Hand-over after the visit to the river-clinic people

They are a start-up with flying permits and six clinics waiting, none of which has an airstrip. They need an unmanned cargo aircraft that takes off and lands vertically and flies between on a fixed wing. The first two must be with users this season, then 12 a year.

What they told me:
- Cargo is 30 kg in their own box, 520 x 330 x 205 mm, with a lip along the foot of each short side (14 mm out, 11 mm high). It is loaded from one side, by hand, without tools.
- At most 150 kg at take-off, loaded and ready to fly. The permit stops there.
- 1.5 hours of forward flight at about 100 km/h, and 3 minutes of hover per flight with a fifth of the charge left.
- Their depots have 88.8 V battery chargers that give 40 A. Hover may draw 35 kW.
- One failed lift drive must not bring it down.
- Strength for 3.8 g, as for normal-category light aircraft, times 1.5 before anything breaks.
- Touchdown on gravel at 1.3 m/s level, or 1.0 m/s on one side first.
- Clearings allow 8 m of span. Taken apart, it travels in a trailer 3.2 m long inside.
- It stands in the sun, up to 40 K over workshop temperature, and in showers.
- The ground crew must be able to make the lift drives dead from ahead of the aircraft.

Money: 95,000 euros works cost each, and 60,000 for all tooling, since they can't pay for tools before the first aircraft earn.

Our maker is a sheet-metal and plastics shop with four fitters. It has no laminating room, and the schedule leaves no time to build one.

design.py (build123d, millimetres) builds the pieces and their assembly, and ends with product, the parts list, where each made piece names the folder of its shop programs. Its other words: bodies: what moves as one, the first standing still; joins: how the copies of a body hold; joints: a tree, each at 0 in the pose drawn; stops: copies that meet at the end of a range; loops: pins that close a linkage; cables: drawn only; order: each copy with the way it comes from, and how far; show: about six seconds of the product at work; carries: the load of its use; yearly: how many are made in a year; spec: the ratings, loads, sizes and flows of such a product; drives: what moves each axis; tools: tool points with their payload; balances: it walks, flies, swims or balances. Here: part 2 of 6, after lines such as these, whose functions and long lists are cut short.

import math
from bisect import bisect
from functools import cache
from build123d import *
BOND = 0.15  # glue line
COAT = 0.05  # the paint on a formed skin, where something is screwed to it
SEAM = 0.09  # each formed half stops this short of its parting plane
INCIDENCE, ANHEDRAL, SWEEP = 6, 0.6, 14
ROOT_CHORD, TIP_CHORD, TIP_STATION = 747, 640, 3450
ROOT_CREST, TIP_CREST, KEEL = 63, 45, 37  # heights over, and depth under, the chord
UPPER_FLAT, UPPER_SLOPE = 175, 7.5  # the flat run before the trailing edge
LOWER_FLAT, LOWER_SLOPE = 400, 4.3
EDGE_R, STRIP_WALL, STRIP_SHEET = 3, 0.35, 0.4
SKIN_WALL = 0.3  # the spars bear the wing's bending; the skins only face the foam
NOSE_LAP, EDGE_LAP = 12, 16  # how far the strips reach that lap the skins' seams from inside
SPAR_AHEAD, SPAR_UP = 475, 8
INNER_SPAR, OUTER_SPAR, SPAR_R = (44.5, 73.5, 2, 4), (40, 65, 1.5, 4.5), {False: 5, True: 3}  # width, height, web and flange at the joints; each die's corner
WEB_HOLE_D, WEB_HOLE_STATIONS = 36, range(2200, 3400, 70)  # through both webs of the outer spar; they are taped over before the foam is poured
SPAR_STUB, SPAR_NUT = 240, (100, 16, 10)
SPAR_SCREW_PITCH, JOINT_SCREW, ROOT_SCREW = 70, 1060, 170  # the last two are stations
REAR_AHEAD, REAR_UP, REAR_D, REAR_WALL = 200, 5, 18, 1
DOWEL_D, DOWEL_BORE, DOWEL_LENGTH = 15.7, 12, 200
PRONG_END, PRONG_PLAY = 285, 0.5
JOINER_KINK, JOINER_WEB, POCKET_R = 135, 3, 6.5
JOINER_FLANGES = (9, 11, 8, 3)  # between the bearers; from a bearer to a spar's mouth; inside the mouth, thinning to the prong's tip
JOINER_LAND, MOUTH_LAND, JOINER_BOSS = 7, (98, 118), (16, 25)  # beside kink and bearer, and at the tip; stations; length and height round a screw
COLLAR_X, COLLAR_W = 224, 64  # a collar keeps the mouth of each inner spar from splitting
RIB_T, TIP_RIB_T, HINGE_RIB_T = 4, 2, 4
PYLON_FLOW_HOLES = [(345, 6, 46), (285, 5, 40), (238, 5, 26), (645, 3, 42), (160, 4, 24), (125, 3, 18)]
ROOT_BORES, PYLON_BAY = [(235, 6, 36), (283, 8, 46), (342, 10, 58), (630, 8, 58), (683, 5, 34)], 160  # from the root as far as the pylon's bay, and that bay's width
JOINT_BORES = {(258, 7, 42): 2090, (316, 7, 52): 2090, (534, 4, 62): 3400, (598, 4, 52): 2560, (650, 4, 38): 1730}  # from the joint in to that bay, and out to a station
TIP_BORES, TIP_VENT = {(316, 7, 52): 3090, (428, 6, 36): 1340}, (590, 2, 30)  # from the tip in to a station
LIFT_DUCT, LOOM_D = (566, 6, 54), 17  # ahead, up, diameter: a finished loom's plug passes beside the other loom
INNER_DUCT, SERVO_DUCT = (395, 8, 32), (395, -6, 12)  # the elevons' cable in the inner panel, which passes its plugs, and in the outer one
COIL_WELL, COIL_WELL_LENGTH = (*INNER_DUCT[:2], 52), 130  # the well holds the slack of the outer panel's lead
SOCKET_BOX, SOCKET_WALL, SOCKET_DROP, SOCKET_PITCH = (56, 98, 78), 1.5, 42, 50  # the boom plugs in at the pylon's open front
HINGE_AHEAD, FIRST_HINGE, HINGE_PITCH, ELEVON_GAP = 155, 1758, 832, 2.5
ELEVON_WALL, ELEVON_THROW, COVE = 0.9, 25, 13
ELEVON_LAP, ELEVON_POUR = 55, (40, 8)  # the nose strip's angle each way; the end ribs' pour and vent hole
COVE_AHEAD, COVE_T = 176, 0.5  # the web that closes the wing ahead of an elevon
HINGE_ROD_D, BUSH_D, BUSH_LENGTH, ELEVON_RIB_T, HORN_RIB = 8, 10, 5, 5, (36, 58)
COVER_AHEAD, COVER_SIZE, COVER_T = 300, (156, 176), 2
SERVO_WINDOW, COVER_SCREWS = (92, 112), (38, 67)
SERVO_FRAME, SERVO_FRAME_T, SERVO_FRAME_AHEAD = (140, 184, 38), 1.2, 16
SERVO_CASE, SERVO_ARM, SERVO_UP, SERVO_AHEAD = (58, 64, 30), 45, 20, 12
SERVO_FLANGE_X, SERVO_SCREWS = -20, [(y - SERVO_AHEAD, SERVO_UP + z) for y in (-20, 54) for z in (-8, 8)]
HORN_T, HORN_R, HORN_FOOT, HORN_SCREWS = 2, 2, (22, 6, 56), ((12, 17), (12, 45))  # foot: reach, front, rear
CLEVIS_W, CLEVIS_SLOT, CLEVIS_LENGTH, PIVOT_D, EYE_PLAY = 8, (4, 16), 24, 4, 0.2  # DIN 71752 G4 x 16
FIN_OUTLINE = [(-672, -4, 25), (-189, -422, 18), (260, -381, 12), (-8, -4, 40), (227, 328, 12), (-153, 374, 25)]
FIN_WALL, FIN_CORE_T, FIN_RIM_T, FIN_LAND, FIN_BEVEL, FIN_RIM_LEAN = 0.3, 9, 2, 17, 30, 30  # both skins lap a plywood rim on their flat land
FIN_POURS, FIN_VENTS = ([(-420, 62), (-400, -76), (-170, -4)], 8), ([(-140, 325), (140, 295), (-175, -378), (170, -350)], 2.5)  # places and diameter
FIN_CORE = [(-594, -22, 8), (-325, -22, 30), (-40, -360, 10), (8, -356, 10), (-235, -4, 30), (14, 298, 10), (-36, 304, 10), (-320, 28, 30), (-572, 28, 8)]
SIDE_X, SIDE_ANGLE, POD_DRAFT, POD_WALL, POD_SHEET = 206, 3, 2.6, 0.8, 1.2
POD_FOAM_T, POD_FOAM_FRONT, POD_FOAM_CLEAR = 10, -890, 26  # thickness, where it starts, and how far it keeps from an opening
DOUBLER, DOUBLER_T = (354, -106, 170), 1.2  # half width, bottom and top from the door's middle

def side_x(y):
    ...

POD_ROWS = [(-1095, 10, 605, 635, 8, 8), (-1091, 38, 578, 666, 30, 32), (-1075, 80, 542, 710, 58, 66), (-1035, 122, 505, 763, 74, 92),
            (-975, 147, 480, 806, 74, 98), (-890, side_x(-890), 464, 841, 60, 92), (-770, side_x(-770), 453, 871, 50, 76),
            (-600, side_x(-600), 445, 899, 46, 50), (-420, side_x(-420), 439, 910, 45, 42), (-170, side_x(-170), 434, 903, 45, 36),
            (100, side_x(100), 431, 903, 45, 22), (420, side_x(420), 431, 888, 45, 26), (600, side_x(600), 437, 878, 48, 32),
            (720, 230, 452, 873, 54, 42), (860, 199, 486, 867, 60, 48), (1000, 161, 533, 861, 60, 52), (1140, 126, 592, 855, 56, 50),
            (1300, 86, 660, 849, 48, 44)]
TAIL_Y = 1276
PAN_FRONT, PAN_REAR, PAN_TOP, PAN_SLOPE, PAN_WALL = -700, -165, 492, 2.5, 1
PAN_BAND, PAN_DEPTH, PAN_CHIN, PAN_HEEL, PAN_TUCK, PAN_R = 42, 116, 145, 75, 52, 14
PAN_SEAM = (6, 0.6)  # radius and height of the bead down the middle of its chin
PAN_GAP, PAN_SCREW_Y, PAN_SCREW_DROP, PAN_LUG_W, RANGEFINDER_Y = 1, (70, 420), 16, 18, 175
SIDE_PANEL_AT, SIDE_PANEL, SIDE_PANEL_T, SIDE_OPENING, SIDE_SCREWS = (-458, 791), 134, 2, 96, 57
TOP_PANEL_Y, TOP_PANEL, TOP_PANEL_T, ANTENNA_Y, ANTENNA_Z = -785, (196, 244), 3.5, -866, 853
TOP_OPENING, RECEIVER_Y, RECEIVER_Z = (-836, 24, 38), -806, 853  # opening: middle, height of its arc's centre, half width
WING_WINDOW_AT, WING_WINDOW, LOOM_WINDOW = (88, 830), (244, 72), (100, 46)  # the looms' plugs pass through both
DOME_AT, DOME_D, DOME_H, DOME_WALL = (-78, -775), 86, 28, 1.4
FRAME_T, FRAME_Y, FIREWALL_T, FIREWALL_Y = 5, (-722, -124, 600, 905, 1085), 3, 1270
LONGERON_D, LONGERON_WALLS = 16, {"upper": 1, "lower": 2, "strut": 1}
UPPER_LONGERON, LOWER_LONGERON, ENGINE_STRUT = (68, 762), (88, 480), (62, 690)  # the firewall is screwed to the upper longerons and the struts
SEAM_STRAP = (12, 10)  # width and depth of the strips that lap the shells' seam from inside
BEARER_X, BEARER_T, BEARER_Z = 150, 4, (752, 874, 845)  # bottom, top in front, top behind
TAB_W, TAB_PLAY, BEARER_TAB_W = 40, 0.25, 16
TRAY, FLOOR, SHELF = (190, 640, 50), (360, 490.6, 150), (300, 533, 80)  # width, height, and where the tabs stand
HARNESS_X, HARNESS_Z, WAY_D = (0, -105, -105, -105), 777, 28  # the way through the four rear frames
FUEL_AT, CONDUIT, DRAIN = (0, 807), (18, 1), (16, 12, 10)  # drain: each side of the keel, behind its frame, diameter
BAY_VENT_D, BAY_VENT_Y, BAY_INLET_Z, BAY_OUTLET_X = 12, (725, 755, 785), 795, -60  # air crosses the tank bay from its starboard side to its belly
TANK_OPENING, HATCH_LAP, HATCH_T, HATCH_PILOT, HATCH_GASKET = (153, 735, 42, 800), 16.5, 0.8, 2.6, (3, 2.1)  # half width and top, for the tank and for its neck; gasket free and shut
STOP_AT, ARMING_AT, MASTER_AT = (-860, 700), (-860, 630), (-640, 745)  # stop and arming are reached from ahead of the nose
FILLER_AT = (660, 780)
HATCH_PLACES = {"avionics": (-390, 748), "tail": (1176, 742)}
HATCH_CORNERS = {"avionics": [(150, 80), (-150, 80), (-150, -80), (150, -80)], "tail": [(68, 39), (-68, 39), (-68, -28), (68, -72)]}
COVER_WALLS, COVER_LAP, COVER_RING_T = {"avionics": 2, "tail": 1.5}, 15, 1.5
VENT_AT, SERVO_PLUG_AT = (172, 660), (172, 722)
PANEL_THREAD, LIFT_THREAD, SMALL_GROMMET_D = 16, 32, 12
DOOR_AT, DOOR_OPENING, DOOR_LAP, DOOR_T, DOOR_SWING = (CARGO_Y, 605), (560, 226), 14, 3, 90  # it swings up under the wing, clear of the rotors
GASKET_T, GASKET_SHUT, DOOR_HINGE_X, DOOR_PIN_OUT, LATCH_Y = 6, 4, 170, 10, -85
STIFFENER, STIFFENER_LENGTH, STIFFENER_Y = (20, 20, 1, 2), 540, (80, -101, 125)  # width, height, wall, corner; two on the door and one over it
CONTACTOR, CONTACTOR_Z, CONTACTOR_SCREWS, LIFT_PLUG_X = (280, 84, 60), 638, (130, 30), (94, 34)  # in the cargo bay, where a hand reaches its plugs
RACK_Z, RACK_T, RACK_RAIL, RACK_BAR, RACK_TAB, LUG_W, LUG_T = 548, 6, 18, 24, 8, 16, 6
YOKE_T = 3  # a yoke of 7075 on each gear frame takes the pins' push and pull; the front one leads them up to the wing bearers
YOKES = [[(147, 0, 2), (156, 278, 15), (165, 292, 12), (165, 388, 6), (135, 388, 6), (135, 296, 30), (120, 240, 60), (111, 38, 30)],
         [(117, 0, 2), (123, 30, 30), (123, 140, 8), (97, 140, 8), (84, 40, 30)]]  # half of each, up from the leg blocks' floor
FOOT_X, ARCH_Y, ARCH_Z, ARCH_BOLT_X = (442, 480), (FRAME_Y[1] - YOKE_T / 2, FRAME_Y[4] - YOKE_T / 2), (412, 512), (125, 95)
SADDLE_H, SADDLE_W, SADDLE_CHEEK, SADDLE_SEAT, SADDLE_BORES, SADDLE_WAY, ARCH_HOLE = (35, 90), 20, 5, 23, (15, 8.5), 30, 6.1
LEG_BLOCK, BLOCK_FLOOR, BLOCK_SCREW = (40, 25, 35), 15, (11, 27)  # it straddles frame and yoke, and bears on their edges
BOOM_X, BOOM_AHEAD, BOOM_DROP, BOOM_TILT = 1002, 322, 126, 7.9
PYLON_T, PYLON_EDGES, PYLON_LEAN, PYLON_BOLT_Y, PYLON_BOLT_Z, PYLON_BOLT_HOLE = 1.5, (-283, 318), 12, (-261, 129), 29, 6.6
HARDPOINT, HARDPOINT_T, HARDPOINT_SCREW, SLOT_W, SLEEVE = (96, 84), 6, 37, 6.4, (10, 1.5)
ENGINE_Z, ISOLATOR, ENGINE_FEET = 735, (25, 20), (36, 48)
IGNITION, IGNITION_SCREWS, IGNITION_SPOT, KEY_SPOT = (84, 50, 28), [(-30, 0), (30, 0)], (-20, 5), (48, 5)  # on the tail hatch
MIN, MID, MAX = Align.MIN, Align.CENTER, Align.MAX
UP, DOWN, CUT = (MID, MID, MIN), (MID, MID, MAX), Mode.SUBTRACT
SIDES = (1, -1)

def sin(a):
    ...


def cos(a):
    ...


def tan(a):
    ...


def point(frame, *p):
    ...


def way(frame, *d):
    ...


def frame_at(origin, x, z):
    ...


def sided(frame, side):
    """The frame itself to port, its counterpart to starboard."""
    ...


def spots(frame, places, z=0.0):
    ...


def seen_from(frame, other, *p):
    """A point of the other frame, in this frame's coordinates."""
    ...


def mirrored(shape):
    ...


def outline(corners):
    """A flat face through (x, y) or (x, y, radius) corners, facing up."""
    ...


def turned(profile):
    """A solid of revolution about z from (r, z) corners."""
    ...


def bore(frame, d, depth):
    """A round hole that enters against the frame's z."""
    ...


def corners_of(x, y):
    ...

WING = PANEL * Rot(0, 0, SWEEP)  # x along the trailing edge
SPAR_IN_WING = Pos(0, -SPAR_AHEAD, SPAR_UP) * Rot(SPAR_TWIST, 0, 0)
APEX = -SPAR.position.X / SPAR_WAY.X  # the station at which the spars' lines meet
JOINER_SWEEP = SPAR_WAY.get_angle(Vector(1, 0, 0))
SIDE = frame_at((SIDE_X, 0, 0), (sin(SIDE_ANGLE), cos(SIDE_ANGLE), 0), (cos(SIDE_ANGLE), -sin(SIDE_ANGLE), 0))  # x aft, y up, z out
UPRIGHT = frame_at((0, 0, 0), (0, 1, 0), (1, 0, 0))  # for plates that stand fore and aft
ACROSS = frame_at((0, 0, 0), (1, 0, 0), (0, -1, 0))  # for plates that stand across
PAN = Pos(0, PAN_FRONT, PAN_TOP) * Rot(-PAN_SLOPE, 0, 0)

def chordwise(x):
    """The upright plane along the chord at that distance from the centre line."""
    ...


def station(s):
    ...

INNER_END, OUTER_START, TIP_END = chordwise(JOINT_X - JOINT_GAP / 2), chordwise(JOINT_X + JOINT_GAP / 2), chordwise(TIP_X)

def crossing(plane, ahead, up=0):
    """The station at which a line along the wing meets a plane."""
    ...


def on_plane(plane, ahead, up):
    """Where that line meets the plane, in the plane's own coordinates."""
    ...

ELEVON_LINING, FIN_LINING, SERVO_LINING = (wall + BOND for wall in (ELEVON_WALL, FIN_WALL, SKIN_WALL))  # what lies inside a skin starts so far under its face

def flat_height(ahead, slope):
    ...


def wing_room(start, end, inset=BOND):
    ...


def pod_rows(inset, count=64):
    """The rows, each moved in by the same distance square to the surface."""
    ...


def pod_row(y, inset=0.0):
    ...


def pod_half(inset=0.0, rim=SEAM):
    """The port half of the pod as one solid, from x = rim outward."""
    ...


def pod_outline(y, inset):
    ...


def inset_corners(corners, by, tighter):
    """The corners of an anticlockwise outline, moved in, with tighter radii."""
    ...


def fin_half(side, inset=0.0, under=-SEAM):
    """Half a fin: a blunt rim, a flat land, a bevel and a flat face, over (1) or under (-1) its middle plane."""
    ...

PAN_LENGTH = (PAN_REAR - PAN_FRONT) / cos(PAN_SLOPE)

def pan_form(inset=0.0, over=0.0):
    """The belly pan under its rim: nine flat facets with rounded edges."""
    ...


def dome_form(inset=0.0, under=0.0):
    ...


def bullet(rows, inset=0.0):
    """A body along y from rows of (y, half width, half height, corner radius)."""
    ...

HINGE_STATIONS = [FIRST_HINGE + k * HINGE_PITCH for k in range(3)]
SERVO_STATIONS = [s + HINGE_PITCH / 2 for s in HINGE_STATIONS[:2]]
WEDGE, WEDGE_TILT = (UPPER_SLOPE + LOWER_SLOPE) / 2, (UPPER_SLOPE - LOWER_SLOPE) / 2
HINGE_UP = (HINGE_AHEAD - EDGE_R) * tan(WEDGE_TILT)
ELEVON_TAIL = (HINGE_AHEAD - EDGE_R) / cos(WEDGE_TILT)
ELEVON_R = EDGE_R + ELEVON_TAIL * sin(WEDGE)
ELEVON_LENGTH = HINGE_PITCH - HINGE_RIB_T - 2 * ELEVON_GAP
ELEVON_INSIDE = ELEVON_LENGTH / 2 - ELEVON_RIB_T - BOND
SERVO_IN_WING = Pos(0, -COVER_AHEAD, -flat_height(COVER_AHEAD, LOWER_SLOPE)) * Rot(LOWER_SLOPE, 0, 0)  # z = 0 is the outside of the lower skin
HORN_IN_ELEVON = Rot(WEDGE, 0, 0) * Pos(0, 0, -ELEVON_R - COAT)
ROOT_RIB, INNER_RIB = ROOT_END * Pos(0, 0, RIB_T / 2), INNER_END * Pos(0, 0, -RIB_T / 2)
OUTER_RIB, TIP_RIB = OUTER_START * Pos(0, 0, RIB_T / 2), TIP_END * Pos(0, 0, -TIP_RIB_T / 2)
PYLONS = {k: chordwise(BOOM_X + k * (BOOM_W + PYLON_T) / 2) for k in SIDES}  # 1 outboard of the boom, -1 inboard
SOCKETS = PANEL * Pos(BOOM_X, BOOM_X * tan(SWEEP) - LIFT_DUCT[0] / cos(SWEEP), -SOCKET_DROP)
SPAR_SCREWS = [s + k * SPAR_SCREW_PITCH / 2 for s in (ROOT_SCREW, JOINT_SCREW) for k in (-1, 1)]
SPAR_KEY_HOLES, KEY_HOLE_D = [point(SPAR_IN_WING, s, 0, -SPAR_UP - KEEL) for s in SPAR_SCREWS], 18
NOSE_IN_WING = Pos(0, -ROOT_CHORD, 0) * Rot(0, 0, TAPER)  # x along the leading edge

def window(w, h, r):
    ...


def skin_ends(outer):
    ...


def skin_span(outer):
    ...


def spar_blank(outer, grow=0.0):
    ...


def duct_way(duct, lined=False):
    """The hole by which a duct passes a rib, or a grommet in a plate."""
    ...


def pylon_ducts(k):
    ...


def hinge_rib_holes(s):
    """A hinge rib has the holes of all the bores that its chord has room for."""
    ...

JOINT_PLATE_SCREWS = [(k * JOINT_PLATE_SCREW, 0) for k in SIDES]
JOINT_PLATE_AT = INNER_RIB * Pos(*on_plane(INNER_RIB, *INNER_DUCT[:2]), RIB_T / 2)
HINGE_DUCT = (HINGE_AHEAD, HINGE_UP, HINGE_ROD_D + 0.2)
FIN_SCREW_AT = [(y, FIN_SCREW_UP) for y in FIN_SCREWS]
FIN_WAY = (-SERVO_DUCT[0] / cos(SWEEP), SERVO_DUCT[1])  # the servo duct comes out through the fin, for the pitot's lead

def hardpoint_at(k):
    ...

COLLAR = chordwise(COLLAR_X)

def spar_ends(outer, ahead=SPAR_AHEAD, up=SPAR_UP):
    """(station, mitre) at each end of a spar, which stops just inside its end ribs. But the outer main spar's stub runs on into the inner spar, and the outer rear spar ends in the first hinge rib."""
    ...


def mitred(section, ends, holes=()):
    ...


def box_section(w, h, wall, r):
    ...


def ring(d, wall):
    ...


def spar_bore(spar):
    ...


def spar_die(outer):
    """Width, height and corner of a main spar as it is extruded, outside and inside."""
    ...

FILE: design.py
@cache
def make_main_spar(outer):
    outside, inside = spar_die(outer)
    with BuildSketch() as section:
        RectangleRounded(*outside)
        RectangleRounded(*inside, mode=CUT)
    extrusion = mitred(section.sketch, spar_ends(outer), SPAR_SCREWS[2 * outer:])
    with BuildPart() as part:
        add(extrusion)
        add(spar_blank(outer), mode=Mode.INTERSECT)
        if outer:
            with Locations(*((s, 0, 0) for s in WEB_HOLE_STATIONS)):
                Cylinder(WEB_HOLE_D / 2, 2 * OUTER_SPAR[0], rotation=(90, 0, 0), mode=CUT)
    return part.part


@cache
def make_rear_spar(outer):
    return mitred(ring(REAR_D, REAR_WALL), spar_ends(outer, REAR_AHEAD, REAR_UP))


def nose_span(outer):
    """Where a nose strip ends along the leading edge: just inside its panel's end ribs."""
    ribs = ((OUTER_RIB, RIB_T), (TIP_RIB, TIP_RIB_T)) if outer else ((ROOT_RIB, RIB_T), (INNER_RIB, RIB_T))
    ends = []
    for (plane, thickness), k in zip(ribs, SIDES):
        face = (WING * NOSE_IN_WING).inverse() * plane * Pos(0, 0, k * (thickness / 2 + 0.5))
        normal = way(face, 0, 0, 1)
        ends.append(k * max(k * (face.position - Vector(0, y, z)).dot(normal) / normal.X for y in (0, NOSE_LAP) for z in (-20, 20)))
    return math.ceil(ends[0]), math.floor(ends[1])


def nose_form(start, end, inset, depth):
    """The wing's nose, in the leading edge's frame."""
    with BuildPart() as part:
        add(NOSE_IN_WING.inverse() * wing_room(start - 40, end + 40, inset))
        with Locations((start, depth, 0)):
            Box(end - start, 2 * depth, 4 * KEEL, align=(MIN, MAX, MID), mode=Mode.INTERSECT)
    return part.part


@cache
def make_nose_strip(outer):
    """Laps the leading edge's seam from inside."""
    start, end = nose_span(outer)
    with BuildPart() as part:
        add(nose_form(start, end, BOND, NOSE_LAP))
        add(nose_form(start - 1, end + 1, BOND + STRIP_WALL, NOSE_LAP + 1), mode=CUT)
    return part.part


def edge_section(name):
    wall, aft = (ELEVON_WALL, 0) if name == "elevon" else (SKIN_WALL, EDGE_R)
    return [(y, k * ((EDGE_R - wall - BOND) / cos(WEDGE) - y * tan(WEDGE))) for y, k in ((aft, 1), (-EDGE_LAP, 1), (-EDGE_LAP, -1), (aft, -1))]


def edge_ends(name):
    """(station, mitre) at each end of a trailing edge's strip."""
    return {"inner": spar_ends(False, EDGE_R, 0), "outer": spar_ends(True, EDGE_R, 0), "elevon": ((-ELEVON_INSIDE, 0), (ELEVON_INSIDE, 0)),
            "tip": ((HINGE_STATIONS[2] - HINGE_RIB_T / 2, 0), (crossing(TIP_END, EDGE_R) - 0.6, SWEEP))}[name]


@cache
def make_edge_strip(name):
    """A wedge that both skins lap at the trailing edge."""
    return mitred(outline(edge_section(name)), edge_ends(name))


# The hinge rod lies loose between a stop and the fin, and draws out at the tip
ROD_START, ROD_STOP_D = FIRST_HINGE - HINGE_RIB_T / 2, 24
HINGE_ROD_LENGTH = round(crossing(TIP_END, HINGE_AHEAD) - 1.5 - ROD_START)


def tube(d, wall, length):
    with BuildPart() as part:
        with BuildSketch():
            add(ring(d, wall))
        extrude(amount=length)
    return part.part


@cache
def make_hinge_rod():
    return tube(HINGE_ROD_D, 1, HINGE_ROD_LENGTH)


@cache
def make_rod_stop():
    with BuildPart() as part:
        Cylinder(ROD_STOP_D / 2, RIB_T, align=UP)
    return part.part


COVE_LENGTH = HINGE_PITCH - HINGE_RIB_T - 2 * BOND
COVE_TOP, COVE_BOTTOM = (side * (flat_height(COVE_AHEAD, slope) - SKIN_WALL - BOND) for side, slope in zip(SIDES, (UPPER_SLOPE, LOWER_SLOPE)))


@cache
def make_cove_web():
    with BuildPart() as part:
        Box(COVE_LENGTH, round(COVE_TOP - COVE_BOTTOM, 1), COVE_T, align=UP)
    return part.part


@cache
def make_spar_nut():
    with BuildPart() as part:
        Box(*SPAR_NUT, align=UP)
        with Locations(*((k * SPAR_SCREW_PITCH / 2, 0) for k in SIDES)):
            Cylinder(4, 40, mode=CUT)
    return part.part


DOWEL_PROFILE = [(DOWEL_BORE / 2, 0), (DOWEL_D / 2 - 1, 0), (DOWEL_D / 2, 3), (DOWEL_D / 2, DOWEL_LENGTH - 3), (DOWEL_D / 2 - 1, DOWEL_LENGTH), (DOWEL_BORE / 2, DOWEL_LENGTH)]


@cache
def make_dowel():
    return turned(DOWEL_PROFILE)


PRONG = [size - PRONG_PLAY for size in spar_bore(INNER_SPAR)]
PRONG_LENGTH, PRONG_CHAMFER, PRONG_THREAD = PRONG_END - APEX, 0.8, 18
PRONGS = [Rot(0, 0, JOINER_SWEEP), Rot(0, 0, 180 - JOINER_SWEEP)]
JOINER_HOLES = [point(arm, s - APEX, 0, 0) for arm in PRONGS for s in SPAR_SCREWS[:2]]
JOINER_MIDDLE = Pos(0, JOINER_KINK * tan(JOINER_SWEEP))


def joiner_outline():
    half, y = PRONG[0] / 2, JOINER_MIDDLE.position.Y
    front, rear = ((JOINER_KINK - j * half * tan(JOINER_SWEEP / 2), y + j * half, 30) for j in (-1, 1))
    port = [front, *((p.X, p.Y, 4) for p in (point(PRONGS[0], PRONG_LENGTH, j * half, 0) for j in (-1, 1))), rear]
    return outline(port + [(-x, y, r) for x, y, r in port[::-1]])


def joiner_pockets(in_prong):
    """The pockets on each side of the web, as faces of (along the beam, up)."""
    middle, neck, root, tip = (PRONG[1] / 2 - flange for flange in JOINER_FLANGES)
    if not in_prong:
        return [window(2 * (JOINER_KINK - JOINER_LAND), 2 * middle, POCKET_R)]
    bearer, start, end = BEARER_X / cos(JOINER_SWEEP) + JOINER_LAND + APEX, MOUTH_LAND[1], PRONG_END - JOINER_LAND
    (first, second), half, boss = SPAR_SCREWS[:2], JOINER_BOSS[0] / 2, JOINER_BOSS[1] - PRONG[1] / 2

    def under_flange(s, side):
        return s, side * (root + (tip - root) * (s - start) / (end - start)), POCKET_R

    lower = [(start, boss, POCKET_R), (first + half, boss, 3), under_flange(first + half, -1), under_flange(second - half, -1),
             (second - half, boss, 3), (second + half, boss, 3), under_flange(second + half, -1), under_flange(end, -1)]
    faces = [Pos((bearer + MOUTH_LAND[0]) / 2, 0) * window(MOUTH_LAND[0] - bearer, 2 * neck, POCKET_R), outline([*lower, under_flange(end, 1), under_flange(start, 1)])]
    return [Pos(-APEX, 0) * face for face in faces]


@cache
def make_centre_joiner():
    with BuildPart() as part:
        with BuildSketch(Plane.XY.offset(-PRONG[1] / 2)):
            add(joiner_outline())
        extrude(amount=PRONG[1])
        chamfer([e for face in part.faces().filter_by(Plane.XY) for e in face.edges()], PRONG_CHAMFER)
        for beam in (JOINER_MIDDLE, *PRONGS):
            with BuildSketch(*(Plane(beam * ACROSS).offset(z) for z in (JOINER_WEB / 2, -JOINER_WEB / 2 - PRONG[0]))):
                add(joiner_pockets(beam is not JOINER_MIDDLE))
            extrude(amount=PRONG[0], mode=CUT)
        with Locations(*(Pos(p.X, p.Y, -PRONG[1] / 2) for p in JOINER_HOLES)):
            add(tapped(8, 1.25, PRONG_THREAD), mode=CUT)
    return part.part


def tapped(d, pitch, depth):
    """A blind tapped hole that runs up from z = 0, with its drilled end."""
    core = round(d - pitch, 1) / 2
    return turned([(0, 0), (d / 2, 0), (d / 2, depth), (core, depth), (core, depth + 2 * pitch), (0, depth + 2 * pitch + core * tan(31))])


def elevon_section(inset=0.0):
    nose, tail = ELEVON_R - inset, EDGE_R - inset
    with BuildSketch() as sketch:
        with BuildLine():
            a, b = (nose * sin(WEDGE), nose * cos(WEDGE)), (ELEVON_TAIL + tail * sin(WEDGE), tail * cos(WEDGE))
            ThreePointArc(a, (-nose, 0), (a[0], -a[1]))
            ThreePointArc(b, (ELEVON_TAIL + tail, 0), (b[0], -b[1]))
            Line(a, b)
            Line((a[0], -a[1]), (b[0], -b[1]))
        make_face()
    return sketch.sketch


@cache
def make_elevon_skin(side):
    with BuildPart() as part:
        with BuildSketch(Plane.YZ.offset(-ELEVON_LENGTH / 2)):
            add(elevon_section())
            add(elevon_section(ELEVON_WALL), mode=CUT)
        extrude(amount=ELEVON_LENGTH)
        split(bisect_by=Plane((0, 0, side * SEAM), z_dir=(0, 0, side)))
        if side < 0:
            with Locations(*spots(HORN_IN_ELEVON, HORN_SCREWS)):
                Cylinder(2, 8, mode=CUT)
    return part.part


HORN_RIB_NOSE = (ELEVON_R - ELEVON_LINING - STRIP_SHEET) * cos(ELEVON_LAP) - 0.5  # it stops short of the nose strip


@cache
def make_elevon_rib(for_horn):
    width = HORN_RIB[0] if for_horn else ELEVON_RIB_T
    with BuildPart() as part:
        with BuildSketch(Plane.YZ.offset(-width / 2)):
            add(elevon_section(ELEVON_LINING))
            Circle(BUSH_D / 2 + 0.05, mode=CUT)
            if for_horn:
                with Locations((-HORN_RIB_NOSE, 0)):
                    Rectangle(HORN_RIB_NOSE + HORN_RIB[1], 4 * ELEVON_R, align=(MIN, MID), mode=Mode.INTERSECT)
            else:
                with Locations((ELEVON_POUR[0], 0)):
                    Circle(ELEVON_POUR[1] / 2, mode=CUT)
        extrude(amount=width)
        if for_horn:
            with Locations(*spots(HORN_IN_ELEVON, HORN_SCREWS)):
                Cylinder(1.4, 13, align=UP, mode=CUT)
    return part.part


def elevon_lap(grow=0.0):
    """The section of the strip inside an elevon's nose."""
    r, angle = ELEVON_R - ELEVON_LINING, ELEVON_LAP + 5 * grow
    with BuildSketch() as sketch:
        Circle(r + 2 * grow)
        Circle(r - STRIP_SHEET - grow, mode=CUT)
        add(outline([(0, 0), *((-3 * r * cos(angle), 3 * k * r * sin(angle)) for k in SIDES)]), mode=Mode.INTERSECT)
    return sketch.sketch


@cache
def make_elevon_strip():
    with BuildPart() as part:
        with BuildSketch(Plane.YZ):
            add(elevon_lap())
        extrude(amount=ELEVON_INSIDE, both=True)
    return part.part


@cache
def make_elevon_foam():
    """Its mandrel draws out through the ribs' bores before the bushes go in."""
    with BuildPart() as part:
        with BuildSketch(Plane.YZ):
            add(elevon_section(ELEVON_LINING))
            add(elevon_lap(BOND), mode=CUT)
            Circle(BUSH_D / 2, mode=CUT)
            with Locations((ELEVON_TAIL - EDGE_LAP - BOND, 0)):
                Rectangle(2 * EDGE_LAP, 2 * EDGE_LAP, align=(MIN, MID), mode=CUT)
        extrude(amount=ELEVON_INSIDE, both=True)
        with Locations((0, HORN_RIB[1] + BOND, 0)):
            Box(HORN_RIB[0] + 2 * BOND, HORN_RIB_NOSE + HORN_RIB[1] + 2 * BOND, 60, align=(MID, MAX, MID), mode=CUT)
    return part.part


HORN_FACE, HORN_EYE_Z = HORN_T / 2, ELEVON_R + COAT - SERVO_ARM


def horn_blade():
    """The blade under the bend, as (y, z)."""
    top = -HORN_T - HORN_R
    return [(HORN_FOOT[1], top), (HORN_FOOT[1], top - 8), (-7, HORN_EYE_Z + 4, 5), (-4, HORN_EYE_Z - 7, 5), (8, HORN_EYE_Z - 7, 5), (HORN_FOOT[2], top - 8), (HORN_FOOT[2], top)]

@cache
def make_horn():
    reach, front, rear = HORN_FOOT
    with BuildPart() as part:
        with BuildSketch(Plane.XZ.offset(-rear)):
            add(outline([(reach, 0), (HORN_FACE - HORN_T, 0, HORN_R + HORN_T), (HORN_FACE - HORN_T, -HORN_T - HORN_R - 1), (HORN_FACE, -HORN_T - HORN_R - 1), (HORN_FACE, -HORN_T, HORN_R), (reach, -HORN_T)]))
        extrude(amount=rear - front)
        with BuildSketch(Plane.YZ.offset(HORN_FACE - HORN_T)):
            add(outline(horn_blade()))
            with Locations((0, HORN_EYE_Z)):
                Circle(PIVOT_D / 2 + 0.05, mode=CUT)
        extrude(amount=HORN_T)
        with Locations(*HORN_SCREWS):
            Cylinder(2, 8, mode=CUT)
    return part.part


SERVO_FRAME_AT = Pos(0, -SERVO_FRAME_AHEAD, SERVO_LINING)


@cache
def make_servo_frame():
    """A closed box, bonded to the skin and bedded in the foam; the cover screws to it, and the servo duct runs through it."""
    (width, length, height), wall = SERVO_FRAME, SERVO_FRAME_T
    with BuildPart() as part:
        with Locations(SERVO_FRAME_AT):
            Box(width, length, height, align=UP)
            with Locations((0, 0, wall)):
                Box(width - 2 * wall, length - 2 * wall, height - 2 * wall, align=UP, mode=CUT)
        with BuildSketch():
            RectangleRounded(*SERVO_WINDOW, 10)
        extrude(amount=5, mode=CUT)
        with Locations(*spots(Pos(0, 0, SERVO_LINING), corners_of(*COVER_SCREWS))):
            Cylinder(5, 12, align=UP)
            Cylinder(1.4, 12, align=UP, mode=CUT)
        add(SERVO_IN_WING.inverse() * duct(*SERVO_DUCT, -width, width), mode=CUT)
    return part.part


def duct(ahead, up, d, start, end):
    """A round way along the wing, between two stations."""
    return bore(Pos(end, -ahead, up) * Rot(0, 90, 0), d, end - start)


def block(frame, *size):
    """The room that a part of that size takes in the foam."""
    with BuildPart() as part:
        with Locations(frame):
            Box(*(s + 2 * BOND for s in size))
    return part.part


def rib_room(plane, thickness, holes):
    with BuildPart() as part:
        Box(2 * ROOT_CHORD + 100, 200, thickness + 2 * BOND)
        for ahead, up, d in holes:
            with Locations(on_plane(plane, ahead, up)):
                Cylinder(d / 2 - BOND, 2 * thickness, mode=CUT)
    return WING.inverse() * plane * part.part


def pylon_ways(k):
    """(frame on the plate's outboard face, diameter) of the grommets in a pylon plate."""
    return [(PYLONS[k] * Pos(*on_plane(PYLONS[k], ahead, up), PYLON_T / 2), d) for ahead, up, d in (duct_way(duct, True) for duct in pylon_ducts(k))]


def hardpoint_screws(k):
    return spots(hardpoint_at(k) * Rot(90 - 90 * k, 0, 0), [(i * HARDPOINT_SCREW, 0) for i in SIDES], HARDPOINT_T / 2 + PYLON_T)


def inner_rooms():
    """What the foam of an inner panel leaves free. The ducts' mandrels draw out at the root, and the key holes' pegs through the skin."""
    local, end = WING.inverse(), skin_span(False)[1]
    rooms = [SPAR_IN_WING * spar_blank(False, BOND), duct(REAR_AHEAD, REAR_UP, REAR_D + 2 * BOND, 0, end), duct(*INNER_DUCT, 0, end),
             block(local * SOCKETS * Pos(0, 0, SOCKET_BOX[2] / 2), *SOCKET_BOX), duct(*LIFT_DUCT, 0, crossing(chordwise(BOOM_X), LIFT_DUCT[0])),
             block(local * COLLAR * Pos(*on_plane(COLLAR, SPAR_AHEAD, SPAR_UP)), COLLAR_W, HARDPOINT[1], HARDPOINT_T),
             *(bore(Pos(p.X, p.Y, SPAR_UP), KEY_HOLE_D, 60) for p in SPAR_KEY_HOLES), *(bore(local * at, 3.6, 8) for at in spots(JOINT_PLATE_AT, JOINT_PLATE_SCREWS))]
    inboard, outboard = (chordwise(BOOM_X + k * PYLON_BAY / 2) for k in (-1, 1))
    rooms += [*(duct(*at, 0, crossing(inboard, at[0])) for at in ROOT_BORES), *(duct(*at, crossing(outboard, at[0]), end) for at in JOINT_BORES)]
    for k in SIDES:  # the foam closes round the plates, their grommets and their screws' heads
        rooms += [rib_room(PYLONS[k], PYLON_T, PYLON_FLOW_HOLES), block(local * hardpoint_at(k), *HARDPOINT, HARDPOINT_T),
                  *(bore(local * at * Pos(0, 0, 2 + BOND), d + 4 + 2 * BOND, PYLON_T + 4 + 2 * BOND) for at, d in pylon_ways(k)), *(bore(local * at * Pos(0, 0, 3), d, depth) for at in hardpoint_screws(k) for d, depth in ((10, 3), (5.2, 12)))]
    return rooms


def outer_rooms():
    """What the foam of an outer panel leaves free. The mandrels draw out through the end ribs, and waxed screws stand in the fin's nuts."""
    start, end = skin_span(True)
    cove, last = COVE_AHEAD + COVE_T, HINGE_STATIONS[-1]
    return [SPAR_IN_WING * spar_blank(True, BOND), duct(REAR_AHEAD, REAR_UP, REAR_D + 2 * BOND, start, FIRST_HINGE),
            duct(*SERVO_DUCT, start, end), duct(*COIL_WELL, start, crossing(OUTER_RIB, COIL_WELL[0]) + COIL_WELL_LENGTH),
            *(duct(*at, start, s) for at, s in JOINT_BORES.items()), *(duct(*at, s, end) for at, s in TIP_BORES.items()),
            duct(*HINGE_DUCT, last, end), duct(HINGE_AHEAD, HINGE_UP, ROD_STOP_D + 2 * BOND, ROD_START - RIB_T - 2 * BOND, FIRST_HINGE),
            block(Pos(HINGE_STATIONS[1], -cove / 2, 0), 2 * HINGE_PITCH, cove, 100), *(rib_room(station(s), HINGE_RIB_T, hinge_rib_holes(s)) for s in HINGE_STATIONS),
            *(block(Pos(s, 0, 0) * SERVO_IN_WING * SERVO_FRAME_AT * Pos(0, 0, SERVO_FRAME[2] / 2 - 5), *SERVO_FRAME[:2], SERVO_FRAME[2] + 10) for s in SERVO_STATIONS),
            *(bore(WING.inverse() * at, d, depth) for at in spots(TIP_RIB, FIN_SCREW_AT) for d, depth in ((9, 3.2), (5.1, 8)))]


@cache
def make_wing_foam(outer):
    start, end = skin_ends(outer)
    with BuildPart() as part:
        add(wing_room(*skin_span(outer)))
        split(bisect_by=Plane(NOSE_IN_WING * Pos(0, NOSE_LAP + BOND, 0) * Rot(-90, 0, 0)))
        add(NOSE_IN_WING * nose_form(*nose_span(outer), STRIP_WALL + 2 * BOND, NOSE_LAP + BOND))
        split(bisect_by=Plane.XZ.offset(EDGE_R + EDGE_LAP + BOND))
        split(bisect_by=Plane(WING.inverse() * start * Pos(0, 0, RIB_T + BOND)))
        split(bisect_by=Plane(WING.inverse() * end * Pos(0, 0, -(TIP_RIB_T if outer else RIB_T) - BOND)), keep=Keep.BOTTOM)
        for room in outer_rooms() if outer else inner_rooms():
            add(room, mode=CUT)
    return part.part


SERVO_MIDDLE = (SERVO_SCREWS[0][0] + SERVO_SCREWS[2][0]) / 2
BLISTER_ROWS = [(-80, 6, 6, 5), (-60, 18, 26, 17), (-32, 25, 39, 23), (5, 27, 44, 24), (55, 21, 42, 19), (105, 11, 35, 10)]


@cache
def make_servo_cover():
    """Carries the servo on two posts, so that both come out together."""
    with BuildPart() as part:
        add(bullet(BLISTER_ROWS))
        split(bisect_by=Plane.XY, keep=Keep.BOTTOM)
        with BuildSketch():
            Ellipse(COVER_SIZE[0] / 2, COVER_SIZE[1] / 2)
        extrude(amount=-COVER_T)
        add(bullet([(-77, *BLISTER_ROWS[0][1:]), *BLISTER_ROWS[1:-1], (106, *BLISTER_ROWS[-1][1:])], COVER_T), mode=CUT)
        with Locations(*corners_of(*COVER_SCREWS)):
            Cylinder(2, 8, mode=CUT)
        with Locations((SERVO_FLANGE_X - 6, SERVO_MIDDLE, 0)):
            Box(14, SERVO_CASE[1] + 24, 4.5, align=(MAX, MID, MIN))
        with Locations(*((SERVO_FLANGE_X, y, 0) for y, _ in SERVO_SCREWS[::2])):
            Box(13, 9, SERVO_UP + 13, align=(MAX, MID, MIN))
        with Locations(*spots(Pos(SERVO_FLANGE_X, 0, 0) * UPRIGHT, SERVO_SCREWS)):
            Cylinder(1.4, 13, align=DOWN, mode=CUT)
    return part.part


FIN_HOLES = [(FIN_SCREW_AT, 5.5), ([FIN_WAY], SERVO_DUCT[2]), FIN_POURS, FIN_VENTS]


@cache
def make_fin_skin(side):
    with BuildPart() as part:
        add(fin_half(side))
        add(fin_half(side, FIN_WALL, 1), mode=CUT)
        for places, d in FIN_HOLES:
            with Locations(*places):
                Cylinder(d / 2, 30, mode=CUT)
    return part.part


FIN_RIM_OUTSIDE = 2


@cache
def make_fin_rim():
    with BuildPart() as part:
        with BuildSketch():
            add(outline(inset_corners(FIN_OUTLINE, FIN_RIM_OUTSIDE, FIN_LINING)))
            add(outline(inset_corners(FIN_OUTLINE, FIN_LAND, FIN_LINING)), mode=CUT)
        extrude(amount=FIN_RIM_T / 2, both=True)
    return part.part


@cache
def make_fin_core():
    with BuildPart() as part:
        with BuildSketch(Plane.XY.offset(-FIN_CORE_T / 2)):
            add(outline(FIN_CORE))
            for places, d in FIN_HOLES[:2]:
                with Locations(*places):
                    Circle(d / 2, mode=CUT)
        extrude(amount=FIN_CORE_T)
    return part.part


@cache
def make_fin_foam():
    with BuildPart() as part:
        add([fin_half(side, FIN_LINING, 0) for side in SIDES])
        extrude(outline(inset_corners(FIN_OUTLINE, FIN_LAND + BOND, FIN_LINING)), FIN_CORE_T, both=True, mode=Mode.INTERSECT)
        extrude(outline(inset_corners(FIN_CORE, -BOND, -BOND)), FIN_CORE_T, both=True, mode=CUT)
    return part.part


# ---------------------------------------------------------------- pod

POD_BIT, POD_DISC = 16, 125  # the router bit and the saw that open the shells
DOOR = sided(SIDE * Pos(*DOOR_AT), -1)  # x forward, y up, z out
DOOR_SIZE = [size + 2 * DOOR_LAP for size in DOOR_OPENING]
DOOR_HINGES = [DOOR * Pos(k * DOOR_HINGE_X, DOOR_SIZE[1] / 2 + 8, DOOR_PIN_OUT) * Rot(0, 0, 90) for k in SIDES]
LATCHES = [DOOR * Pos(k * (DOOR_SIZE[0] / 2 + 13), LATCH_Y, 0) * Rot(0, 0, 90 + 90 * k) for k in SIDES]
FIXED_LEAF_HOLES, MOVING_LEAF_HOLES, LATCH_HOLES = [(16, -12), (16, 12)], [(-33, -12), (-33, 12)], [(-22, -9), (-22, 9)]
SERVICE = SIDE * Pos(*SIDE_PANEL_AT)
STOP, ARMING, MASTER = (sided(SIDE * Pos(*at), -1) for at in (STOP_AT, ARMING_AT, MASTER_AT))
CAMERA_HOLE = 50


def belly_at(x, y):
    """The frame on the pod's underside, with z pointing down and out."""
    z = [pod_row(y + k)[2] + abs(x) * tan(POD_DRAFT) for k in (-30, 0, 30)]
    down = Vector(math.copysign(tan(POD_DRAFT), x), (z[2] - z[0]) / 60, -1).normalized()
    return frame_at((x, y, z[1]), Vector(0, 1, 0).cross(down), down)


def side_at(y, z):
    """The frame on the port side where it curves in, with z pointing out."""
    w = [pod_row(y + k)[1] for k in (-10, 0, 10)]
    out = Vector(20, w[0] - w[2], 0).normalized()
    return frame_at((w[1], y, z), Vector(0, 0, 1).cross(out), out)


DOME = belly_at(*DOME_AT) * Pos(0, 0, BOND)
FILLER = sided(side_at(*FILLER_AT), -1)
HATCHES = {name: sided(side_at(*at), -1) for name, at in HATCH_PLACES.items()}  # x forward, y up, z out


def hatch_corners(name, lap=0.0):
    return inset_corners([(x, y, 12) for x, y in HATCH_CORNERS[name]], -lap, -lap)


def cover_screws_of(name):
    """A screw near each corner, and more along the long edges."""
    corners = [Vector(x, y) for x, y, _ in hatch_corners(name, COVER_LAP / 2)]
    places = []
    for a, b in zip(corners, corners[1:] + corners[:1]):
        along, count = (b - a).normalized(), round((b - a).length / 125)
        ends = (a + along * 20, b - along * 20) if abs(along.X) > 0.5 else ()
        places += [ends[0] + (ends[1] - ends[0]) * (k / count) for k in range(count + 1)] if ends else [(a + b) / 2] * ((b - a).length > 100)
    return [(round(p.X, 1), round(p.Y, 1)) for p in places]


def shell_openings(side):
    """What is routed through a shell from its side, as faces of (y, z)."""
    dowel = point(WING, crossing(SIDE, REAR_AHEAD, REAR_UP), -REAR_AHEAD, REAR_UP)
    faces = [Pos(*WING_WINDOW_AT) * Rot(0, 0, -INCIDENCE) * window(*WING_WINDOW, 14), Pos(dowel.Y, dowel.Z) * Face(Wire.make_circle(12))]
    at, size = (SERVICE.position, (SIDE_OPENING, SIDE_OPENING)) if side > 0 else (DOOR.position, DOOR_OPENING)
    hatches = [outline([(*tuple(point(frame, x, y, 0))[1:], r) for x, y, r in hatch_corners(name)]) for name, frame in HATCHES.items() if side < 0]
    return [*faces, Pos(at.Y, at.Z) * window(*size, 12), *hatches]


def pan_notch():
    return Pos(PAN_FRONT, PAN_TOP) * Rot(0, 0, -PAN_SLOPE) * Pos(PAN_LENGTH / 2, PAN_GAP - 45) * window(PAN_LENGTH + 2 * PAN_GAP, 90, POD_BIT / 2 + 0.5)


TOP_NOTCH_AT = (TOP_OPENING[0], round(pod_row(TOP_OPENING[0])[3] + TOP_OPENING[1]))


def shell_holes(side):
    """Drilled holes as (frame on the outside, diameter)."""
    holes = [(frame_at((side * x, y, pod_row(y)[2] + x * tan(POD_DRAFT) + rise), (1, 0, 0), (0, 0, -1)), SADDLE_WAY) for x, y, rise in zip(ARCH_BOLT_X, ARCH_Y, (0, 6))]
    holes += [(belly_at(side * DRAIN[0], y + DRAIN[1]), DRAIN[2]) for y in FRAME_Y[2:]]
    if side > 0:
        return holes + [(at, 4.5) for at in spots(SERVICE, corners_of(SIDE_SCREWS, SIDE_SCREWS))] + [(belly_at(*VENT_AT), SMALL_GROMMET_D)]
    screws = [at for hinge in DOOR_HINGES for at in spots(hinge, FIXED_LEAF_HOLES, -DOOR_PIN_OUT)] + [at for latch in LATCHES for at in spots(latch, LATCH_HOLES)]
    screws += [at for name, frame in HATCHES.items() for at in spots(frame, cover_screws_of(name))]
    vents = [at for y in BAY_VENT_Y for at in (sided(side_at(y, BAY_INLET_Z), -1), belly_at(BAY_OUTLET_X, y - 80))]
    return holes + [(at, 4.5) for at in screws] + [(at, BAY_VENT_D) for at in vents] + [(at, PANEL_THREAD + 0.5) for at in (STOP, ARMING, MASTER, FILLER)] + [(DOME, CAMERA_HOLE)]


@cache
def blank_shell():
    with BuildPart() as part:
        add(pod_half())
        split(bisect_by=Plane.XZ.offset(-TAIL_Y))
        add(pod_half(POD_WALL, -1), mode=CUT)
    return part.part


@cache
def make_pod_shell(side):
    with BuildPart() as part:
        add(blank_shell() if side > 0 else mirrored(blank_shell()))
        openings = [*((face, 80, 260) for face in shell_openings(side)), (pan_notch(), -5, 260), (Pos(*TOP_NOTCH_AT) * Face(Wire.make_circle(POD_DISC / 2)), -5, TOP_OPENING[2])]
        cuts = [Solid.extrude(Plane.YZ.offset(side * start) * face, (side * (end - start), 0, 0)) for face, start, end in openings]
        add(cuts + [bore(at * Pos(0, 0, 15), d, 30) for at, d in shell_holes(side)], mode=CUT)
    return part.part


def pod_foam_patch(front, rear, floor=0.0):
    """The side between two stations, from the lower corner's curve or a floor to the upper corner's curve, as a face of (y, z)."""
    rows = [pod_row(y) for y in (front, rear)]
    return outline([*((y, max(z0 + w * tan(POD_DRAFT) + r0, floor)) for y, w, z0, _, r0, _ in rows), *((y, z1 - w * tan(POD_DRAFT) - r1) for y, w, _, z1, _, r1 in rows[::-1])])


@cache
def make_pod_foam(side):
    """Poured against the shell behind waxed shutters, a patch to each bay."""
    wall = [(side * w, y) for y, w, *_ in pod_rows(POD_WALL + BOND) if POD_FOAM_FRONT - 40 < y < FIREWALL_Y]
    inside = [(x - side * POD_FOAM_T, y) for x, y in wall]
    fronts, rears = [POD_FOAM_FRONT, *(y + FRAME_T for y in FRAME_Y)], [y - FRAME_T for y in FRAME_Y]
    with BuildPart() as part:
        with BuildSketch():
            with BuildLine():
                Spline(*wall)
                Spline(*inside)
                for k in (0, -1):
                    Line(wall[k], inside[k])
            make_face()
        extrude(amount=2 * ENGINE_Z)
        with BuildSketch(Plane.YZ):
            add([pod_foam_patch(front, rear, (RACK_Z + 2 * RACK_T) * (k == 1)) for k, (front, rear) in enumerate(zip(fronts, rears)) if side > 0 or k != 2])
            add([Face(face.outer_wire().offset_2d(POD_FOAM_CLEAR)) for face in shell_openings(side)], mode=CUT)
        extrude(amount=side * 2 * SIDE_X, mode=Mode.INTERSECT)
        add([bore(at, d + POD_FOAM_CLEAR, 2 * POD_FOAM_T) for at, d in shell_holes(side) if d >= BAY_VENT_D], mode=CUT)
    return part.part


STRAP_INSET = POD_WALL + BOND + SEAM_STRAP[0] / 2 * tan(POD_DRAFT)


def seam_line(level, front, rear):
    """The seam's line inside the roof (1) or the belly (-1), as (y, z)."""
    inset, k = STRAP_INSET, 3 if level > 0 else 2
    rows = [row for row in pod_rows(inset, 400)[::4] if front + 8 < row[0] < rear - 8 or front < POD_ROWS[0][0] and row[0] < rear - 8]
    ends = [[pod_row(y, inset)] * (y > POD_ROWS[0][0]) for y in (front, rear)]
    tip = [Vector(rows[0][0], sum(rows[0][2:4]) / 2)] * (front < POD_ROWS[0][0] and level < 0)
    return tip + [Vector(row[0], row[k]) for row in ends[0] + rows + ends[1]]


SEAM_RUNS = {"spine": [(1, TOP_OPENING[0] + 66, FIREWALL_Y - 2)], "keel": [(-1, PAN_REAR + 6, FIREWALL_Y - 6)],
             "bow": [(-1, -math.inf, FRAME_Y[0] - FRAME_T), (1, -math.inf, TOP_OPENING[0] - 66)]}


@cache
def make_seam_strap(name):
    """Both shells are bonded to its edge."""
    line = [p for level, front, rear in SEAM_RUNS[name] for p in seam_line(level, front, rear)[::level]]
    ahead = [(b - a).normalized() for a, b in zip(line[:1] + line, line[1:] + line[-1:])]
    inside = [p + Vector(t.Y, -t.X) * SEAM_STRAP[1] for p, t in zip(line, ahead)]
    with BuildPart() as part:
        with BuildSketch(Plane.XY.offset(-SEAM_STRAP[0] / 2)):
            with BuildLine():
                Spline(*line)
                Spline(*inside)
                for k in (0, -1):
                    Line(line[k], inside[k])
            make_face()
        extrude(amount=SEAM_STRAP[0])
    return part.part


def pan_wall(y, side):
    """A frame on the pan's side wall at screw height: x along it, y up, z out."""
    out = Vector(1, -tan(SIDE_ANGLE), -tan(3)).normalized()
    return sided(frame_at((side_x(PAN_FRONT) + y * tan(SIDE_ANGLE) - PAN_SCREW_DROP * tan(3), y, -PAN_SCREW_DROP), Vector(0, 0, 1).cross(out), out), side)


PAN_SCREWS = [pan_wall(y, side) for side in SIDES for y in PAN_SCREW_Y]
RANGEFINDER = Pos(0, RANGEFINDER_Y, -PAN_DEPTH) * Rot(180, 0, 0)
RANGEFINDER_LENS, RANGEFINDER_SCREWS = 25, [(-22, 0), (22, 0)]


def pan_holes():
    return [(at, 4) for at in PAN_SCREWS] + [(RANGEFINDER, RANGEFINDER_LENS)] + [(at, 4.5) for at in spots(RANGEFINDER, RANGEFINDER_SCREWS)]


def seamed_pan(inset=0.0, over=0.0):
    (r, height), chin = PAN_SEAM, Vector(0, PAN_CHIN, PAN_BAND - PAN_DEPTH)
    with BuildPart() as part:
        with BuildSketch(Plane(Vector(0, 3, -PAN_BAND) + chin / 2, x_dir=chin, z_dir=(1, 0, 0)) * Pos(0, r - height)) as bead:
            SlotCenterToCenter(chin.length - 2 * PAN_R, 2 * (r - inset))
            split(bisect_by=Plane.XZ)
        revolve(axis=Axis(bead.workplanes[0].origin, chin))
        add(pan_form(inset, over))
    return part.part


@cache
def make_belly_pan():
    with BuildPart() as part:
        add(seamed_pan())
        add(seamed_pan(PAN_WALL, 1), mode=CUT)
        for at, d in pan_holes():
            with Locations(at):
                Cylinder(d / 2, 12, mode=CUT)
    return part.part


@cache
def make_pan_lug():
    """Bonded inside the shell; the pan screws to its lower end. Its section is (z out, y up)."""
    shell = (PAN * PAN_SCREWS[0]).inverse() * SIDE * Pos(0, 0, -POD_WALL - BOND / 2)
    with BuildPart() as part:
        with BuildSketch(Plane.ZY.offset(-PAN_LUG_W / 2)):
            add(outline([(-PAN_WALL, -9), (-PAN_WALL, 9), (-8, 15, 2), (-8, 30, 4), (0, 48), (0, 72), (-9, 72), (-22, 32, 20), (-20, -9, 4)]))
        extrude(amount=PAN_LUG_W)
        split(bisect_by=Plane(shell), keep=Keep.BOTTOM)
        Cylinder(1.4, 50, mode=CUT)
    return part.part


@cache
def make_top_panel():
    """The dark lid over the satellite antenna."""
    with BuildPart() as part:
        with BuildSketch(Plane.XY.offset(780)):
            with Locations((0, TOP_PANEL_Y)):
                RectangleRounded(*TOP_PANEL, 30)
        extrude(amount=150)
        add(pod_half(-BOND, -1), mode=CUT)
        with Locations((0, RECEIVER_Y, RECEIVER_Z)):
            Cylinder(16, 30, align=UP)
        add(pod_half(-BOND - TOP_PANEL_T, 0), mode=Mode.INTERSECT)
        mirror(about=Plane.YZ)
        with Locations((0, ANTENNA_Y, ANTENNA_Z)):
            Cylinder(11, 12, align=DOWN)
            Cylinder(11, 10, align=UP, mode=CUT)
            Cylinder(4.2, 30, mode=CUT)
    return part.part


@cache
def make_dome():
    with BuildPart() as part:
        add(dome_form())
        add(dome_form(DOME_WALL, 1), mode=CUT)
    return part.part


@cache
def make_side_panel():
    with BuildPart() as part:
        with BuildSketch():
            RectangleRounded(SIDE_PANEL, SIDE_PANEL, 10)
            with Locations(*corners_of(SIDE_SCREWS, SIDE_SCREWS)):
                Circle(4.5 / 2, mode=CUT)
        extrude(amount=SIDE_PANEL_T)
    return part.part


SERVICE_DEPTH, INSERT = 46, (5, 8)


@cache
def make_service_box():
    """The well behind the side panel, for the charging socket."""
    with BuildPart() as part:
        with BuildSketch():
            RectangleRounded(SIDE_PANEL - 6, SIDE_PANEL - 6, 8)
        extrude(amount=-2.5)
        with BuildSketch():
            RectangleRounded(SIDE_OPENING + 4, SIDE_OPENING + 4, 14)
        extrude(amount=-SERVICE_DEPTH)
        with BuildSketch():
            RectangleRounded(SIDE_OPENING, SIDE_OPENING, 12)
        extrude(amount=2.5 - SERVICE_DEPTH, mode=CUT)
        with Locations(*corners_of(SIDE_SCREWS, SIDE_SCREWS)):
            Cylinder(INSERT[0], 12, align=DOWN)
            Cylinder(INSERT[0] / 2, INSERT[1] + 2, align=DOWN, mode=CUT)
        Cylinder(LIFT_THREAD / 2 + 0.25, 120, mode=CUT)
    return part.part


@cache
def make_door():
    with BuildPart() as part:
        with BuildSketch():
            RectangleRounded(*DOOR_SIZE, 22)
            with Locations(*((p.X, p.Y) for p in (seen_from(DOOR, hinge, x, y, 0) for hinge in DOOR_HINGES for x, y in MOVING_LEAF_HOLES))):
                Circle(4.5 / 2, mode=CUT)
        extrude(amount=DOOR_T)
    return part.part


@cache
def make_door_doubler():
    """Bonded inside the shell, over the door and down both its sides."""
    half, bottom, top = DOUBLER
    with BuildPart() as part:
        with BuildSketch():
            add(outline([(-half, bottom, 4), (half, bottom, 4), (half, top, 12), (-half, top, 12)]))
            with Locations((0, DOOR_OPENING[1] / 2)):
                RectangleRounded(DOOR_OPENING[0], 2 * DOOR_OPENING[1], 12, align=(MID, MAX), mode=CUT)
            for frames, holes in ((DOOR_HINGES, FIXED_LEAF_HOLES), (LATCHES, LATCH_HOLES)):
                with Locations(*((p.X, p.Y) for p in (seen_from(DOOR, frame, x, y, 0) for frame in frames for x, y in holes))):
                    Circle(4.5 / 2, mode=CUT)
        extrude(amount=DOUBLER_T)
    return part.part


@cache
def make_stiffener():
    with BuildPart() as part:
        with BuildSketch(Plane.YZ):
            add(box_section(*STIFFENER))
        extrude(amount=STIFFENER_LENGTH / 2, both=True)
    return part.part


@cache
def make_door_gasket():
    with BuildPart() as part:
        with BuildSketch():
            RectangleRounded(DOOR_SIZE[0] - 4, DOOR_SIZE[1] - 4, 20)
            RectangleRounded(DOOR_OPENING[0] + 4, DOOR_OPENING[1] + 4, 14, mode=CUT)
        extrude(amount=GASKET_T)
    return part.part

def hatch_layer(name, thickness, screw_hole, is_ring):
    with BuildPart() as part:
        with BuildSketch():
            add(outline(hatch_corners(name, COVER_LAP)))
            if is_ring:
                add(outline(hatch_corners(name)), mode=CUT)
            with Locations(*cover_screws_of(name)):
                Circle(screw_hole / 2, mode=CUT)
            if name == "tail" and not is_ring:
                with Locations(*spots(Pos(*IGNITION_SPOT), IGNITION_SCREWS)):
                    Circle(4.5 / 2, mode=CUT)
                with Locations(KEY_SPOT):
                    Circle(PANEL_THREAD / 2 + 0.25, mode=CUT)
        extrude(amount=thickness)
    return part.part


@cache
def make_cover(name):
    return hatch_layer(name, COVER_WALLS[name], 4.5, False)


@cache
def make_cover_gasket(name):
    return hatch_layer(name, HATCH_GASKET[0], 4.5, True)


@cache
def make_cover_ring(name):
    """Bonded inside the shell: it stiffens the opening and holds the cover's nuts."""
    return hatch_layer(name, COVER_RING_T, CLINCH_NUTS[4][0], True)


DECKS = {"tray": (0, TRAY), "floor": (1, FLOOR), "shelf": (2, SHELF)}  # each lies behind the frame of that number
BEARER_TAB_Z = [(BEARER_Z[0] + BEARER_Z[2]) / 2 + 2 * k * BEARER_TAB_W for k in (-1, 0, 1)]
CAMERA_SCREWS = [(DOME_AT[0] + k * 12, 505) for k in SIDES]
FRAME_WINDOWS = [[(0, 703, 264, 84), (45, 550, 150, 130), (0, 818, 190, 50)],  # x, z, width, height
                 [(0, 612, 228, 36), (0, 548, 220, 56), (0, 705, 230, 70), (0, 835, 220, 56)], [], [], []]
CONTACTOR_HOLES = [(x, CONTACTOR_Z + z) for x, z in corners_of(*CONTACTOR_SCREWS)]
BLOCK_Z = [z + h for z, h in zip(ARCH_Z, SADDLE_H)]


def block_screws(k):
    return [(i * ARCH_BOLT_X[k] + j * BLOCK_SCREW[0], BLOCK_Z[k] + BLOCK_SCREW[1]) for i in SIDES for j in SIDES]


def tank_opening(lap=0.0):
    """The way out for the tank, through the rear main frame."""
    half, top, neck, neck_top = TANK_OPENING
    corners = [(half, SHELF[1] + FRAME_T / 2, 6), (half, top, 6), (neck, top, HATCH_LAP + 4), (neck, neck_top, 6)]
    return outline(inset_corners(corners + [(-x, z, r) for x, z, r in corners[::-1]], -lap, -lap))


def hatch_screws():
    (half, top, neck, neck_top), edge = TANK_OPENING, HATCH_LAP - 6
    bottom = SHELF[1] + FRAME_T / 2
    return [(i * x, z) for i in SIDES for x, z in ((neck, bottom - edge), (half - 10, bottom - edge), (half + edge, (bottom + top) / 2), (half - 10, top + edge), (neck + 26, top + edge), (neck - 10, neck_top + edge))]


def rack_edge(y):
    return side_x(y) - (POD_WALL + BOND) / cos(SIDE_ANGLE)


def rack_tabs(k):
    return [i * (rack_edge(FRAME_Y[k]) - RACK_RAIL + RACK_TAB / 2 + 1) for i in SIDES]


def frame_outline(y, thickness):
    """The shell's inside at a frame's smaller face."""
    faces = [pod_outline(y + k * thickness / 2, POD_WALL + BOND) for k in SIDES]
    return min(faces, key=lambda face: face.area)


def strap_depth(y, level):
    """The height of the spine's (1) or the keel's (-1) inner edge, where it stands deepest in a frame."""
    edges = []
    for at in (y - FRAME_T / 2, y + FRAME_T / 2):
        before, here, after = (pod_row(at + step, STRAP_INSET)[3 if level > 0 else 2] for step in (-1, 0, 1))
        edges.append(level * here - SEAM_STRAP[1] * math.hypot(1, (after - before) / 2))
    return level * (min(edges) - BOND)


def gear_cuts(k):
    """What passes both a gear frame and its yoke."""
    faces = [Pos(*at) * Face(Wire.make_circle(5.5 / 2)) for at in block_screws(k) + CONTACTOR_HOLES * (k == 0)]
    return faces + bearer_slots() * (k == 0)


def bearer_slots():
    return [Pos(i * BEARER_X, z) * Face.make_rect(BEARER_T + TAB_PLAY, BEARER_TAB_W + TAB_PLAY) for i in SIDES for z in BEARER_TAB_Z]


@cache
def make_frame(k):
    holes = [((i * UPPER_LONGERON[0], UPPER_LONGERON[1]), LONGERON_D + 0.3) for i in SIDES]
    holes += [((i * LOWER_LONGERON[0], LOWER_LONGERON[1]), LONGERON_D + 0.3) for i in SIDES if k in (1, 2)]
    holes += [((i * ENGINE_STRUT[0], ENGINE_STRUT[1]), LONGERON_D + 0.3) for i in SIDES if k > 2]
    holes += [((HARNESS_X[k - 1], HARNESS_Z), WAY_D)] * (k > 0) + [(FUEL_AT, CONDUIT[0] + 0.3)] * (k > 2)
    holes += [((i * SERVO_PLUG_AT[0], SERVO_PLUG_AT[1]), PANEL_THREAD + 0.3) for i in SIDES if k == 1]
    holes += [(at, HATCH_PILOT) for at in hatch_screws() if k == 2]
    holes += [(at, 4.5) for at in CAMERA_SCREWS if k == 0]
    with BuildPart() as part:
        with BuildSketch(Plane.XY.offset(-FRAME_T / 2)):
            add(frame_outline(FRAME_Y[k], FRAME_T))
            for x, z, w, h in FRAME_WINDOWS[k]:
                with Locations((x, z)):
                    RectangleRounded(w, h, min(h / 2 - 1, 22), mode=CUT)
            for at, d in holes:
                with Locations(at):
                    Circle(d / 2, mode=CUT)
            for first, (_, z, tab) in DECKS.values():
                if k in (first, first + 1):
                    with Locations((-tab, z), (tab, z)):
                        Rectangle(TAB_W + TAB_PLAY, FRAME_T + TAB_PLAY, mode=CUT)
            if k in (0, 1):
                with Locations(*((x, RACK_Z + RACK_T / 2) for x in rack_tabs(k))):
                    Rectangle(RACK_TAB + TAB_PLAY, RACK_T + TAB_PLAY, mode=CUT)
            if k in (1, 4):
                add(gear_cuts(k // 4), mode=CUT)
                with Locations(*((i * ARCH_BOLT_X[k // 4], BLOCK_Z[k // 4] + BLOCK_FLOOR) for i in SIDES)):
                    Rectangle(LEG_BLOCK[0] + TAB_PLAY, 60, align=(MID, MAX), mode=CUT)
            if k == 2:
                add([tank_opening(), *bearer_slots()], mode=CUT)
            for level in SIDES if k else SIDES[:1]:  # spine and keel fill their notches to the glue line, so that the tank bay is tight
                with Locations((0, strap_depth(FRAME_Y[k], level))):
                    Rectangle(SEAM_STRAP[0] + TAB_PLAY, 3 * SEAM_STRAP[1], align=(MID, MIN if level > 0 else MAX), mode=CUT)
        extrude(amount=FRAME_T)
    return part.part


@cache
def make_yoke(k):
    half = [(x, BLOCK_Z[k] + BLOCK_FLOOR + z, r) for x, z, r in YOKES[k]]
    with BuildPart() as part:
        with BuildSketch():
            add(outline(half + [(-x, z, r) for x, z, r in half[::-1]]))
            add(gear_cuts(k), mode=CUT)
        extrude(amount=YOKE_T)
    return part.part
